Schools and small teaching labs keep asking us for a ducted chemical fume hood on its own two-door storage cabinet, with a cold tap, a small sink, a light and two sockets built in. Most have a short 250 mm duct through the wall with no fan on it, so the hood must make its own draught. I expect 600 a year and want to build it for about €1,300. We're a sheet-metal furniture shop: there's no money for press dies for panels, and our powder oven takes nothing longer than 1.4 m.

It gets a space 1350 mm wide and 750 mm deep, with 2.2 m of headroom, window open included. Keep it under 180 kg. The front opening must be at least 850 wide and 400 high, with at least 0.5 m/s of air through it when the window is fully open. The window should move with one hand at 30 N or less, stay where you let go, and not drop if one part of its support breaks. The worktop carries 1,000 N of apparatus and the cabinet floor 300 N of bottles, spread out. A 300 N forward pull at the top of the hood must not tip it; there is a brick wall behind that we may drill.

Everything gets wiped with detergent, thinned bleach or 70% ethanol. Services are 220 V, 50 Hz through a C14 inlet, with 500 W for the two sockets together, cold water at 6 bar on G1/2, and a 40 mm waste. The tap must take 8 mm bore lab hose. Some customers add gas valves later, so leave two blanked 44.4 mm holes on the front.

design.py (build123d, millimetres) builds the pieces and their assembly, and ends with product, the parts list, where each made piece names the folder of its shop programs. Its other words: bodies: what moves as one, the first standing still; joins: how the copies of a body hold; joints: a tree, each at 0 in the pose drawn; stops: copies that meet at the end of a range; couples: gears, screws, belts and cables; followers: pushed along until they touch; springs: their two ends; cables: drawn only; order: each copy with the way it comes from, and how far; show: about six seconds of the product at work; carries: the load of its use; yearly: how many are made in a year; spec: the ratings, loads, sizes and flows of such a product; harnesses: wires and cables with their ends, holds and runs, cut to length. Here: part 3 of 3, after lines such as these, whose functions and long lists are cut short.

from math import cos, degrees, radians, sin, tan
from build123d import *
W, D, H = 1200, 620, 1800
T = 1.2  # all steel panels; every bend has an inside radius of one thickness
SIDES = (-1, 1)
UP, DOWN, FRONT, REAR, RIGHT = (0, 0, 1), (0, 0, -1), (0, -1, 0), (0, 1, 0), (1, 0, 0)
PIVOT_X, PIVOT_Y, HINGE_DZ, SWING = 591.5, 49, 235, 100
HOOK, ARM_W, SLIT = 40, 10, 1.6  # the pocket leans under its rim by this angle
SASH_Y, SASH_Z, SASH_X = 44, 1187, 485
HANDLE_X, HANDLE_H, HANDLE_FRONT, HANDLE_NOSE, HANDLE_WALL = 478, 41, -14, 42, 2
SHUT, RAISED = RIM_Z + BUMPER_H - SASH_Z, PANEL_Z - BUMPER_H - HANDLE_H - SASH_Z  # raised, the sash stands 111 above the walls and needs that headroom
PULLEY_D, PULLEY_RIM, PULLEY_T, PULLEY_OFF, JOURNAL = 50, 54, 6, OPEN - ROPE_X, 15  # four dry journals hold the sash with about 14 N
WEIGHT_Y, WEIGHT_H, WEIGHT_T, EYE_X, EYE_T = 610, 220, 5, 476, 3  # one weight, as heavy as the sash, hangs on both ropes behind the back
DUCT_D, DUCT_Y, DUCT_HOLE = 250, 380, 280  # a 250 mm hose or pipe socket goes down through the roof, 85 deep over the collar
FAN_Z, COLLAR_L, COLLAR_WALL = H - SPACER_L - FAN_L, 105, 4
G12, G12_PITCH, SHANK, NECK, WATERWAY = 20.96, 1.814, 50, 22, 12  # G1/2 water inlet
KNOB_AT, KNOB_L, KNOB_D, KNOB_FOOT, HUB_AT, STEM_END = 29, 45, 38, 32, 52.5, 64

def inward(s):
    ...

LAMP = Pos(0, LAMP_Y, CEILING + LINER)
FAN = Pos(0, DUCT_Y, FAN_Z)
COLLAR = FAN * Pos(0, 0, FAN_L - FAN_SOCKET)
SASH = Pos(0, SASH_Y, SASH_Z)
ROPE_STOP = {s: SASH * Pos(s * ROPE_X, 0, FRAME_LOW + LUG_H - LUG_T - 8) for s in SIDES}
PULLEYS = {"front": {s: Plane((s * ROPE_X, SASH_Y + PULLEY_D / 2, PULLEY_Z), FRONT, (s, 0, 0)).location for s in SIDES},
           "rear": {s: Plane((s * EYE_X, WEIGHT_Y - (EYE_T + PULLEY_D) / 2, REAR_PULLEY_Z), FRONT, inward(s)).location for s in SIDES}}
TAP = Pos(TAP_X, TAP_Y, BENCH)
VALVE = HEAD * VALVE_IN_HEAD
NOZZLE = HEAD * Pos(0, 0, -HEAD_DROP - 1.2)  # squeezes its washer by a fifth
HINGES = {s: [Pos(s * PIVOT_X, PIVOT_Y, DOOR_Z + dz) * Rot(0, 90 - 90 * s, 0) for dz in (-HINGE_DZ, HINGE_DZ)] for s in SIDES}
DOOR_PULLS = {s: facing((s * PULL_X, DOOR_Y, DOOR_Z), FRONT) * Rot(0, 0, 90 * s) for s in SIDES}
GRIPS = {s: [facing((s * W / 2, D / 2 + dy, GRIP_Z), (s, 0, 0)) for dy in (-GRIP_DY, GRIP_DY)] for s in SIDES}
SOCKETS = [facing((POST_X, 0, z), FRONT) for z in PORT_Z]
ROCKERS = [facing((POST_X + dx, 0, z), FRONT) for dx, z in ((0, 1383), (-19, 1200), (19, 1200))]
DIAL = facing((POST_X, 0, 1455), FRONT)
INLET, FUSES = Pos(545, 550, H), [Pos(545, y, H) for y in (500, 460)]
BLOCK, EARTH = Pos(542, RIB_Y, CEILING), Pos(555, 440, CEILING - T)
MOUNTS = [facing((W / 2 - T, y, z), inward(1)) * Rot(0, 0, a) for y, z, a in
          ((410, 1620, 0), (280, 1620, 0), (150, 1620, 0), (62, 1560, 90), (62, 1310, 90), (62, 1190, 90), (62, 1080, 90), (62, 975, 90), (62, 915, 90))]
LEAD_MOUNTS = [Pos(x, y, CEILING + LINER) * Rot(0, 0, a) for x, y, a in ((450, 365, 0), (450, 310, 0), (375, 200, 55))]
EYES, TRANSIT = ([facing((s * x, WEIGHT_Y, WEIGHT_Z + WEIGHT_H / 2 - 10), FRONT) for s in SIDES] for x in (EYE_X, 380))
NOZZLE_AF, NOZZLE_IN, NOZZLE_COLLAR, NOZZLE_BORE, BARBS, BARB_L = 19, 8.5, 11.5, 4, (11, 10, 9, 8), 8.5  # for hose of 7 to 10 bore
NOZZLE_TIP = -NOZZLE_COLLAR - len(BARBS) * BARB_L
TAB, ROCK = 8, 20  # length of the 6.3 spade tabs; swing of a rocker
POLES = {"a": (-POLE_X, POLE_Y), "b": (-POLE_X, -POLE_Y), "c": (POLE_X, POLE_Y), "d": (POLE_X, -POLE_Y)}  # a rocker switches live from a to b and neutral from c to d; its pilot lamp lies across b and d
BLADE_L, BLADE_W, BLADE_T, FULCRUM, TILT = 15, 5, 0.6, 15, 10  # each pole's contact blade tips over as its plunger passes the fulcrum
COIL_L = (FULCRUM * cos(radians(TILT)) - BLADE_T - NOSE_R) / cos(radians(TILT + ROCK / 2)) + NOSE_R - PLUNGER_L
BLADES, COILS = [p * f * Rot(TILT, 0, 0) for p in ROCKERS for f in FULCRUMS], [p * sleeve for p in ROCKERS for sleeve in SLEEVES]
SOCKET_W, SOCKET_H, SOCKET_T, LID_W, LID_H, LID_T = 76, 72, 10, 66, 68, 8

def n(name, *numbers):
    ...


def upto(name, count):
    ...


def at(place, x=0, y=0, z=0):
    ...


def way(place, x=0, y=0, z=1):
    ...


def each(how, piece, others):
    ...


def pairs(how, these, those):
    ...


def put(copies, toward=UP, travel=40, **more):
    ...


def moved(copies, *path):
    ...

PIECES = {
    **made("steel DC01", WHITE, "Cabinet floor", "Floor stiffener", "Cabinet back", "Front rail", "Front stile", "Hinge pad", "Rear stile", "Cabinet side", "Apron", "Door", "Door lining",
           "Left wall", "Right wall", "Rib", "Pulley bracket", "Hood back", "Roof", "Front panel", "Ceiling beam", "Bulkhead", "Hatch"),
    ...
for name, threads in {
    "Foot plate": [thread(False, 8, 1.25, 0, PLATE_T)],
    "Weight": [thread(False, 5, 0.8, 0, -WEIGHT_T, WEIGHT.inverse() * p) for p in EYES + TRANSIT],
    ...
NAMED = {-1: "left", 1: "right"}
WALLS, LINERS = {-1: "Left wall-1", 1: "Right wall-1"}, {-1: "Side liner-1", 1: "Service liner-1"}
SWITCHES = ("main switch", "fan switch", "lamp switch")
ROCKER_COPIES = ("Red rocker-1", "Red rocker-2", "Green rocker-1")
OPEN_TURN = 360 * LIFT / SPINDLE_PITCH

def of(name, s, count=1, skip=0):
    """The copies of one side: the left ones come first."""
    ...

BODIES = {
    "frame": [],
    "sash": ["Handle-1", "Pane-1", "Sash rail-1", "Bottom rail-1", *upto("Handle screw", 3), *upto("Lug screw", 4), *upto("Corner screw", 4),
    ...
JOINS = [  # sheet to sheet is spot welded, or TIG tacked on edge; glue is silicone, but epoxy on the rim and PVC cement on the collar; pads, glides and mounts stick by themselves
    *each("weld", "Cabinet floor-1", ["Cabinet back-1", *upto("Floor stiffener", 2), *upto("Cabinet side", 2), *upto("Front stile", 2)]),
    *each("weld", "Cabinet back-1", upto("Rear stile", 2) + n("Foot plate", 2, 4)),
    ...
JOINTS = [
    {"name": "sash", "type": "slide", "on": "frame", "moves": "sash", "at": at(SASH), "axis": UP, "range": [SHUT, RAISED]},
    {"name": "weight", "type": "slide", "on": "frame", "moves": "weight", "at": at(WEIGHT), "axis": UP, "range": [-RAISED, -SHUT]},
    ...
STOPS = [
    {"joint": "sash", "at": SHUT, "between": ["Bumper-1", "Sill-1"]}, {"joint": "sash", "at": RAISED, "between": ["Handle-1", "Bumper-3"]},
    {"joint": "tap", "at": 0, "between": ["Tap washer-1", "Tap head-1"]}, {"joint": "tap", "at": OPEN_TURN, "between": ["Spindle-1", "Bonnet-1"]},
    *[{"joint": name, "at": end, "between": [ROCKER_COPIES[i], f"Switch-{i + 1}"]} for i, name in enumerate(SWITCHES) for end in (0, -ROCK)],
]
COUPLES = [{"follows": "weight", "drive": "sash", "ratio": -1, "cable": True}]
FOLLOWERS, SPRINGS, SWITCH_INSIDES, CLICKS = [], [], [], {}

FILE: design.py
for i, name in enumerate(SWITCHES):
    springs, plungers, blades = (n(piece, 2 * i + 1, 2 * i + 2) for piece in ("Switch spring", "Switch plunger", "Contact blade"))
    slide, hinge, coils = f"{name} plungers", f"{name} blades", COILS[2 * i:2 * i + 2]
    BODIES |= {slide: plungers, hinge: blades}
    JOINTS += [{"name": hinge, "type": "hinge", "on": "frame", "moves": hinge, "at": at(BLADES[2 * i]), "axis": inward(1), "range": [0, 2 * TILT]},
               {"name": slide, "type": "slide", "on": name, "moves": slide, "at": at(coils[0], z=COIL_L), "axis": way(coils[0]), "range": [-1, 0]}]
    FOLLOWERS += [{"joint": slide, "between": [plungers[0], blades[0]], "toward": 1},
                  {"joint": hinge, "between": [blades[0], plungers[0]], "toward": 1}]  # the plunger holds the blade open until it has passed the fulcrum
    SPRINGS += [{"copy": spring, "from": [name, at(p)], "to": [slide, at(p, z=COIL_L)]} for spring, p in zip(springs, coils)]
    SWITCH_INSIDES += springs + plungers + blades
    CLICKS[name] = springs + [list(pair) for pair in zip(plungers, blades)]
ROPES, SIDE_FRAMES, DOORS, SIDE_WALLS, CEILING_FIXINGS, INSIDES, SUSPENSION, BRACKETS = ([] for _ in range(8))
for s, side in NAMED.items():
    out, one = (s, 0, 0), lambda name, skip=0: of(name, s, 1, skip)[0]
    door = f"{side} door"
    BODIES[door] = [one("Door"), one("Door lining"), one("Pull"), *of("Hinge cup", s, 2), *of("Hinge screw", s, 4)]
    JOINS += [
        *each("weld", one("Cabinet side"), [one("Front stile"), one("Rear stile")]),
        *each("weld", one("Front stile"), of("Hinge pad", s, 2)),
        *pairs("weld", of("Foot plate", s, 2), [one("Front stile"), one("Rear stile")]),
        [one("Door lining"), one("Door"), "weld"], [one("Pull"), one("Door"), "snap"],
        *each("weld", WALLS[s], of("Rib", s, 2) + of("Weld nut", s, 2)),
        *each("snap", WALLS[s], of("Pull", s, 2, 2)),
        [of("Rib", s, 2)[0], LINERS[s], "glue"],
    ]
    JOINTS += [{"name": door, "type": "hinge", "on": "frame", "moves": door, "at": at(HINGES[s][0]), "axis": (0, 0, s), "range": [0, SWING], "holds_by": [of("Hinge arm", s, 2)[0], of("Hinge cup", s, 2)[0]]}]
    STOPS += [{"joint": door, "at": 0, "between": [one("Door lining"), one("Door pad")]}]
    arcs = []
    for k, (end, pair) in enumerate(PULLEYS.items()):
        pulley, p = f"{side} {end} pulley", pair[s]
        BODIES[pulley] = [one("Pulley", 2 * k)]
        JOINTS += [{"name": pulley, "type": "hinge", "on": "frame", "moves": pulley, "at": at(p), "axis": inward(1)}]
        arcs += [["frame", at(p, PULLEY_D / 2 * cos(a))[:2] + [p.position.Z + PULLEY_D / 2 * sin(a)], (0, sin(a), cos(a))] for a in (radians(90 * k + turn) for turn in (0, 45, 90))]
        SUSPENSION += [{"group": pulley, "steps": [put(one("Pulley", 2 * k)), put(one("Pulley axle", 2 * k), way(p, z=-1))]},
                       moved(f"@{pulley}", *[(0, -20, 0)] * k, (0, 0, 80)), moved(one("Axle screw", 2 * k), way(p, z=-25), *[(0, -60, 0), (-s * 60, 0, 0)] * k, (0, 0, 60))]
    ROPES += [{"d": 2, "finish": "stainless steel", "through": [["sash", at(ROPE_STOP[s], z=4), UP], *arcs, ["weight", at(EYES[s > 0], 0, 36, EYE_T / 2), DOWN]]}]
    SIDE_FRAMES += [{"group": f"{side} side", "steps": [
        put(one("Front stile")), put(of("Hinge pad", s, 2), inward(s)), put(one("Cabinet side"), REAR), put(one("Rear stile"), REAR), put(of("Foot plate", s, 2), DOWN)]}, put(f"@{side} side", out, 80)]
    DOORS += [{"group": door, "steps": [
        put(one("Door")), put(one("Door lining"), REAR), put(one("Pull"), way(DOOR_PULLS[s] * Rot(HOOK, 0, 0))), put(of("Hinge cup", s, 2) + of("Hinge arm", s, 2), REAR, 70), put(of("Hinge screw", s, 4), REAR)]},
        put(f"@{door}", FRONT, 80), moved(of("Hinge screw", s, 4, 8), (-s * 100, 0, 0), (0, 200, 0), (0, 0, 700))]
    controls = [
        put(upto("Switch", 3) + list(ROCKER_COPIES) + SWITCH_INSIDES, FRONT), moved(["Speed control-1", "Speed shaft-1"], (0, 20, 0), (0, 0, -25), (0, 100, 0), (-120, 0, 0)), put("Control nut-1", FRONT), put("Speed knob-1", FRONT),
        put(["Inlet-1"] + upto("Fuse holder", 2), UP, 50), *[moved(copies, (0, 0, 30), (-120, 0, 0)) for copies in ("Terminal block-1", upto("Block screw", 2), "Lock washer-1", "Earth nut-1")],
        moved(upto("Tie mount", len(MOUNTS)), (-10, 0, 40), (0, 60, 0), (-120, 0, 0)), put(upto("Socket", 2) + upto("Socket lid", 2), FRONT),
        put(upto("Socket screw", 4), FRONT, aside={lid: [0, 0, 45] for lid in upto("Socket lid", 2)})] if s > 0 else [put(upto("Blanking cap", 2), FRONT)]  # the lids are held up for the screws
    SIDE_WALLS += [{"group": f"{side} wall", "steps": [
        put(WALLS[s]), moved(one("Clinch nut"), (s * 30, 0, 0), (0, 60, 0), (-s * 60, 0, 0)), moved(of("Weld nut", s, 2), (0, 0, 20), (-s * 80, 0, 0)),
        {"group": f"{side} upper rib", "steps": [put(of("Rib", s, 2)[1])] + [put("Earth stud-1", DOWN)] * (s > 0)}, put(f"@{side} upper rib", inward(s), 120),
        put(of("Rib", s, 2)[0], inward(s), 120), *controls, put(of("Pull", s, 2, 2), way(GRIPS[s][0] * Rot(HOOK, 0, 0)))]}, put(f"@{side} wall", out, 120),
        *[moved(of(name, s, 2)[k], (0, 0, -60), (-s * 200, dy, 0), (0, 0, 200), (0, -500, 0)) for k, dy in enumerate((150, -150)) for name in ("Bolt lock washer", "Washer", "Hood bolt")]]
    CEILING_FIXINGS += [moved(of("Ceiling screw", s, 2), (0, 0, 30), (-s * 40, 0, 0), (0, 0, 350)),
                        *[moved(of(name, s, 2), (-s * 30, 0, 0), (0, -120, 0)) for name in ("Bulkhead washer", "Bulkhead screw")]]
    INSIDES += [moved(LINERS[s], (0, -650, 0)), moved(of("Liner screw", s, 2), (-s * 40, 0, 0), (0, -650, 0)),
                put(one("Track"), UP, 1000), moved(of("Track screw", s, 4), (-s * 50, 0, 0), (0, -100, 0))]
    BRACKETS += [put([one("Panel bracket"), one("Panel bracket", 2)], FRONT), moved(of("Bracket screw", s, 4), (-s * 20, 0, 0), (0, -50, 0))]

ORDER = [
    put("Cabinet floor-1"), put(upto("Floor stiffener", 2), DOWN, 90), put("Cabinet back-1", REAR), put("Front rail-1", FRONT), *SIDE_FRAMES, put("Apron-1", FRONT), put(upto("Foot", 4), DOWN), put(upto("Door pad", 2), FRONT), *DOORS,
    *SIDE_WALLS,
    {"group": "ceiling", "steps": [
        put("Ceiling-1"), put("Bulkhead-1"), put("Lamp window-1"), put("Lamp-1"), put(upto("Lead mount", 3)), put(n("Ceiling screw", 5, 6, 7, 8, 9), DOWN),
        {"group": "exhaust", "steps": [
            put(["Fan-1", "Impeller-1"]), put(upto("Fan spacer", 4)), *[moved(of("Flange screw", s, 2), (0, 0, -30), (s * 60, 0, 0)) for s in SIDES],
            put("Collector-1", DOWN), put(upto("Fan screw", 4), DOWN, 120), put("Duct collar-1")]},
        put("@exhaust"), put(upto("Baffle spacer", 4), DOWN), put(upto("Hanger screw", 4))]},
    put("@ceiling", REAR, 600), *CEILING_FIXINGS,
    {"group": "tap", "steps": [
        put("Tap foot-1"), put("Gooseneck-1"), put("Tap head-1", RIGHT), put("Nozzle seal-1", DOWN), put("Nozzle-1", DOWN), put("Bonnet seal-1", way(VALVE)),
        {"group": "headwork", "steps": [put("Spindle-1"), put("O-ring-1", way(VALVE, z=-1)), put("Tap washer-1", way(VALVE, z=-1)), put("Bonnet-1", way(VALVE), 50)]},
        put("@headwork", way(VALVE), 50), put("Tap knob-1", way(VALVE)), put("Knob screw-1", way(VALVE)), put("Knob cap-1", way(VALVE))]},
    {"group": "worktop", "steps": [
        put("Worktop-1"), put(["Sill-1", "Rear rim-1"]), put(upto("Side rim", 2)), put("Sink gasket-1"), put("Sink-1", UP, 130), put("Sink nut-1", DOWN, 120), put("Trap-1", DOWN),
        put("@tap", UP, 70), put("Backnut-1", DOWN, 50)]},
    moved("@worktop", (0, 0, 40), (0, -40, 0), (0, 0, 210), (0, -650, 0)), *INSIDES,
    *[moved(copies, (-60, 0, 0), (0, -400, 0)) for copies in ("Cover gasket-1", "Service cover-1", upto("Cover screw", 6))],
    {"group": "back", "steps": [
        put("Hood back-1"), put("Ceiling beam-1", FRONT),
        *[step for s, side in NAMED.items() for step in (
            {"group": f"{side} bracket", "steps": [put(of("Pulley bracket", s)), put(of("Clinch nut", s, 1, 2), inward(s))]}, put(f"@{side} bracket", FRONT))],
        put("Rear liner-1", FRONT)]},
    put("@back", REAR, 80), put(upto("Back washer", 4), REAR), put(upto("Back screw", 4), REAR), moved(n("Ceiling screw", 10, 11), (0, 0, -100), (0, -650, 0)),
    moved("Baffle-1", (0, 0, -30), (0, -650, 0)), moved(upto("Baffle knob", 4), (0, 0, -40), (0, -650, 0)),
    put("Hatch-1", FRONT, 120), put(upto("Hatch washer", 6), FRONT, 120), put(upto("Hatch screw", 6), FRONT, 120),
    {"group": "weight", "steps": [put("Weight-1"), *[put(upto(name, 2), FRONT) for name in ("Rope eye", "Eye washer", "Eye screw")], *[put(of("Weight guide", s), (s, 0, 0)) for s in SIDES]]},
    put("@weight", REAR), put(upto("Guide screw", 6), REAR),
    {"group": "sash", "steps": [
        put("Bottom rail-1"), put("Rail gasket-1"), put("Pane-1"), put("Rail gasket-2"), put("Sash rail-1"),
        *[put(of(name, s, count), (s, 0, 0)) for s in SIDES
          for name, count in (("Stile gasket", 1), ("Sash stile", 1), ("Corner screw", 2), ("Glide", 1), ("Rope lug", 1), ("Lug screw", 2), ("Rope stop", 1))],
        put("Handle-1", DOWN), put(upto("Bumper", 2), DOWN), put(upto("Bumper screw", 2) + upto("Handle screw", 3), DOWN)]},
    put("@sash", UP, 700), *SUSPENSION, *BRACKETS,
    put("Roof-1", UP, 60), put(upto("Roof washer", 8)), put(upto("Roof screw", 8) + upto("Spacer screw", 4)),
    put("Front panel-1", FRONT), put(upto("Panel washer", 2)), put(upto("Panel screw", 2)), *[moved(copies, (0, 0, -30), (0, -50, 0)) for copies in (n("Bumper", 3, 4), upto("Stop screw", 2))],
]


def terminals(copy, by, place, depth, **pins):
    """The wire ends on the back of a unit; each pin is (x, y) on the unit."""
    return {"on": copy, "by": by, "at": at(place, z=-depth), "out": way(place, z=-1), "pins": {pin: at(place, x, y, -depth) for pin, (x, y) in pins.items()}}


def spades(copy, place, depth, pitch=12):
    return terminals(copy, "spade 6.3", place, depth + TAB, a=(0, pitch / 2), b=(0, -pitch / 2))


def poles(s, *names):
    """Poles of the terminal block, on its outer (1) or inner (-1) side."""
    ys = {name: 12 * (2 - ("fan", "N1", "PE", "N2", "lamp").index(name)) for name in names}
    return {"on": "Terminal block-1", "by": "ferrule", "at": at(BLOCK, 11 * s, sum(ys.values()) / len(ys), 13), "out": (s, 0, 0), "pins": {name: at(BLOCK, 11 * s, y, 13) for name, y in ys.items()}}


LIVE, NEUTRAL, GROUND = "1.5 mm2 brown", "1.5 mm2 blue", "1.5 mm2 green-yellow"
TRUNK_X = W / 2 - T - 11
HARNESSES = [  # the spades are fully insulated; all terminals lie in the right wall, shut in by liner, bulkhead and roof
    {"name": "Post", "after": "Tie mount-1",
     "ends": {"inlet": terminals("Inlet-1", "spade 6.3", INLET, 20 + TAB, L=(9, 0), PE=(0, 0), N=(-9, 0)),
              "fuse": spades("Fuse holder-1", FUSES[0], 32, 9), "socket_fuse": spades("Fuse holder-2", FUSES[1], 32, 9),
              "stud": {"on": "Earth stud-1", "by": "ring M4", "at": at(EARTH, z=T), "out": FRONT, "row": UP},
              "block": poles(1, "fan", "N1", "PE", "N2", "lamp"), "speed": spades("Speed control-1", DIAL, 24 + T),
              **{name: terminals(f"Switch-{i + 1}", "spade 6.3", ROCKERS[i], 20 + TAB, **POLES) for i, name in enumerate(("main", "fan", "lamp"))},
              **{f"socket{i + 1}": terminals(f"Socket-{i + 1}", "ferrule", p, 22, L=(10, 0), PE=(0, 0), N=(-10, 0)) for i, p in enumerate(SOCKETS)}},
     "holds": {**{f"t{i + 1}": {"tie": f"Tie mount-{i + 1}", "at": at(p, z=11), "along": FRONT if i < 3 else DOWN} for i, p in enumerate(MOUNTS)},
               "b1": {"at": [565, 480, 1665], "along": (0.3, -0.7, -0.6)}, "b2": {"at": [TRUNK_X - 3, 350, 1610], "along": FRONT},
               **{f"b{i + 3}": {"at": [TRUNK_X - 6, 64, z], "along": DOWN} for i, z in enumerate((1510, 1440, 1260, 1030))}},
     "runs": [{"via": via, "cover": "grey sleeve"} for via in (
         ["inlet", 130, "b1"], ["fuse", 95, "b1"], ["socket_fuse", 95, "b1"], ["b1", 95, "t1", 65, "b2"], ["b2", 150, "stud"], ["b2", 120, "block"],
         ["b2", 74, "t2", 133, "t3", 122, "t4", 53, "b3", 74, "b4", 135, "t5", 53, "b5", 74, "t6", 113, "t7", 53, "b6", 58, "t8", 62, "t9", 125, "socket2"],
         ["b3", 80, "speed"], ["b4", 85, "main"], ["b5", 95, "fan"], ["b5", 80, "lamp"], ["b6", 150, "socket1"])],
     "wires": [["L", "inlet.L", "fuse.a", LIVE, 3], ["L fused", "fuse.b", "main.a", LIVE, 3],
               ["L on", "main.b", "socket_fuse.a", LIVE, 2.3], ["L on", "main.b", "fan.a", LIVE, 0.7], ["L on", "fan.a", "lamp.a", LIVE, 0.1],
               ["L sockets", "socket_fuse.b", "socket1.L", LIVE, 2.3], ["L sockets", "socket1.L", "socket2.L", LIVE, 2.3],
               ["L speed", "fan.b", "speed.a", LIVE, 0.6], ["L fan", "speed.b", "block.fan", LIVE, 0.6], ["L lamp", "lamp.b", "block.lamp", LIVE, 0.1],
               ["N", "inlet.N", "main.c", NEUTRAL, 3], ["N on", "main.d", "fan.c", NEUTRAL, 3], ["N on", "fan.c", "lamp.c", NEUTRAL, 2.4],
               ["N on", "lamp.c", "socket1.N", NEUTRAL, 2.3], ["N on", "socket1.N", "socket2.N", NEUTRAL, 2.3],
               ["N fan", "fan.d", "block.N1", NEUTRAL, 0.6], ["N lamp", "lamp.d", "block.N2", NEUTRAL, 0.1],
               ["PE", "inlet.PE", "stud.1", GROUND], ["PE", "stud.1", "block.PE", GROUND], ["PE", "block.PE", "socket1.PE", GROUND], ["PE", "socket1.PE", "socket2.PE", GROUND]]},
    {"name": "Fan lead", "after": "Ceiling screw-3",
     "ends": {"block": poles(-1, "fan", "N1", "PE"), "fan": {"on": "Fan-1", "by": "lead", "at": at(FAN, DUCT_D / 2 + 30, 0, 55), "out": RIGHT}},
     "holds": {"t": {"tie": "Lead mount-1", "at": at(LEAD_MOUNTS[0], z=9), "along": inward(1)}}, "runs": [["block", 79, "t", 340, "fan"]],
     "cables": [{"kind": "3x1.0 cable", "from": "block", "to": "fan", "cores": [["L fan", "fan", "1", "brown", 0.6], ["N fan", "N1", "2", "blue", 0.6], ["PE", "PE", "3", "green-yellow"]]}]},
    {"name": "Lamp lead", "after": "Ceiling screw-3",
     "ends": {"block": poles(-1, "N2", "lamp"), "lamp": {"on": "Lamp-1", "by": "lead", "at": at(LAMP, 290, 0, 22), "out": RIGHT}},
     "holds": {f"t{i}": {"tie": f"Lead mount-{i + 1}", "at": at(LEAD_MOUNTS[i], z=9), "along": way(LEAD_MOUNTS[i], -1, 0, 0)} for i in (1, 2)},
     "runs": [["block", 82, "t1", 147, "t2", 110, "lamp"]],
     "cables": [{"kind": "2x1.0 cable", "from": "block", "to": "lamp", "cores": [["L lamp", "lamp", "1", "brown", 0.1], ["N lamp", "N2", "2", "blue", 0.1]]}]},
]


def act(name, joint, start, end, grip, point, by, curve, source="worked"):
    return {"act": name, "joint": joint, "from": start, "to": end, "grip": grip, "at": point, "hold": "Cabinet floor-1", "by": by, "curve": curve, "source": source}


SASH_GRIP, SASH_RUBS = at(SASH, 0, HANDLE_FRONT, 10), [*[[f"Pulley-{i}", f"Pulley axle-{i}"] for i in range(1, 5)], "rope bending"]
ACTS = [
    *[act(f"key press: {name}", name, 0, -ROCK, copy, at(p, 0, -8, 6.6), CLICKS[name], [[0, 5], [-8.4, 4.2], [-11.6, -0.4], [0.5 - ROCK, -1.6], [-ROCK, 2]])
      for name, copy, p in zip(SWITCHES, ROCKER_COPIES, ROCKERS)],
    act("set fan speed", "speed", 0, 90, "Speed knob-1", at(DIAL, 11, 0, 11), ["grease"], [[0, 20], [5, 15], [90, 15]], "usual"),
    act("sash up", "sash", 0, RAISED, "Handle-1", SASH_GRIP, SASH_RUBS, [[0, 18], [10, 15], [RAISED - 2, 15], [RAISED, 22]]),
    act("sash down", "sash", RAISED, SHUT, "Handle-1", SASH_GRIP, SASH_RUBS, [[RAISED, 18], [RAISED - 10, 15], [SHUT + 2, 15], [SHUT, 22]]),
    *[act(f"lift socket lid {i}", f"socket lid {i}", 0, 90, f"Socket lid-{i}", at(p, 0, -LID_H / 2, SOCKET_T + LID_T / 2), ["bought lid spring"], [[0, 0.5], [90, 1]], "usual")
      for i, p in enumerate(SOCKETS, 1)],
    act("open tap", "tap", 0, OPEN_TURN, "Tap knob-1", at(VALVE, KNOB_D / 2 - 1, 0, KNOB_AT + 30), [["Tap washer-1", "Tap head-1"], ["O-ring-1", "Bonnet-1"], "back pressure"],
        [[0, 300], [115, 85], [OPEN_TURN, 85]]),
    *[act(f"door: {side}", f"{side} door", 0, SWING, of("Pull", s)[0], at(DOOR_PULLS[s], 0, 17, -8), ["bought hinge spring"], [[0, 12], [15, 8], [30, 1], [SWING, 1]], "usual")
      for s, side in NAMED.items()],
]

SPEC = {
    "size": [W, 645, 1830], "grams": 149000, "volts": 220, "watts": 650, "bar": 6, "acts": ACTS,
    "mates": [["Tap foot-1", "G1/2"]],
    "wetted": [f"{name}-1" for name in ("Worktop", "Sill", "Rear rim", "Side rim", "Sink", "Side liner", "Service liner", "Service cover", "Rear liner", "Ceiling", "Baffle", "Baffle spacer", "Baffle knob",
                                        "Lamp window", "Pane", "Track", "Tap knob", "Nozzle seal", "Collector", "Fan", "Track screw", "Liner screw", "Cover screw", "Ceiling screw", "Fan screw")],  # tap and sash frame lie under epoxy powder
    "meets": ["water", "ethanol", "bleach"], "range_c": [5, 50],  # also whatever fumes the work gives off, thinned by the draught
    "loads": [{"joint": "sash", "newtons": 200}, {"in": "Tap head-1", "bar": 6}],
    "flows": [{"of": "water", "bar": 6, "in": at(TAP, z=2 - SHANK), "out": at(NOZZLE, z=NOZZLE_TIP + 3), "open": {"tap": OPEN_TURN}, "shut": {"tap": 0}, "bore": NOZZLE_BORE},
              {"of": "air", "in": [0, SASH_Y + 60, 1000], "out": at(COLLAR, 40, 40, COLLAR_L - 5)}],
}


def sash_at(lift):
    """The sash at this height, and the pulleys as its ropes turn them."""
    return {"sash": lift, **{f"{side} {end} pulley": degrees(2 * lift / PULLEY_D) for side in NAMED.values() for end in PULLEYS}}


product = {
    "name": "Epoxy-coated steel fume hood with cabinet", "yearly": 600,
    "pieces": PIECES, "bodies": BODIES, "joins": JOINS, "joints": JOINTS, "stops": STOPS, "couples": COUPLES, "followers": FOLLOWERS, "springs": SPRINGS, "cables": ROPES, "order": ORDER, "harnesses": HARNESSES, "spec": SPEC,
    "carries": [{"on": ["Worktop-1"], "newtons": 1000}, {"on": ["Cabinet floor-1"], "newtons": 300}],
    "show": [
        {"move": {"main switch": -ROCK, "fan switch": -ROCK, "lamp switch": -ROCK}, "seconds": 0.5}, {"light": True, "seconds": 0.5},
        {"move": {**sash_at(RAISED), "speed": 90, "fan": 720}, "seconds": 1}, {"move": {"tap": OPEN_TURN, "fan": 1440}, "seconds": 1},
        {"move": {**sash_at(SHUT), "fan": 2520}, "seconds": 1.5}, {"move": {"left door": SWING, "right door": SWING, "fan": 3600}, "seconds": 1.5}],
}
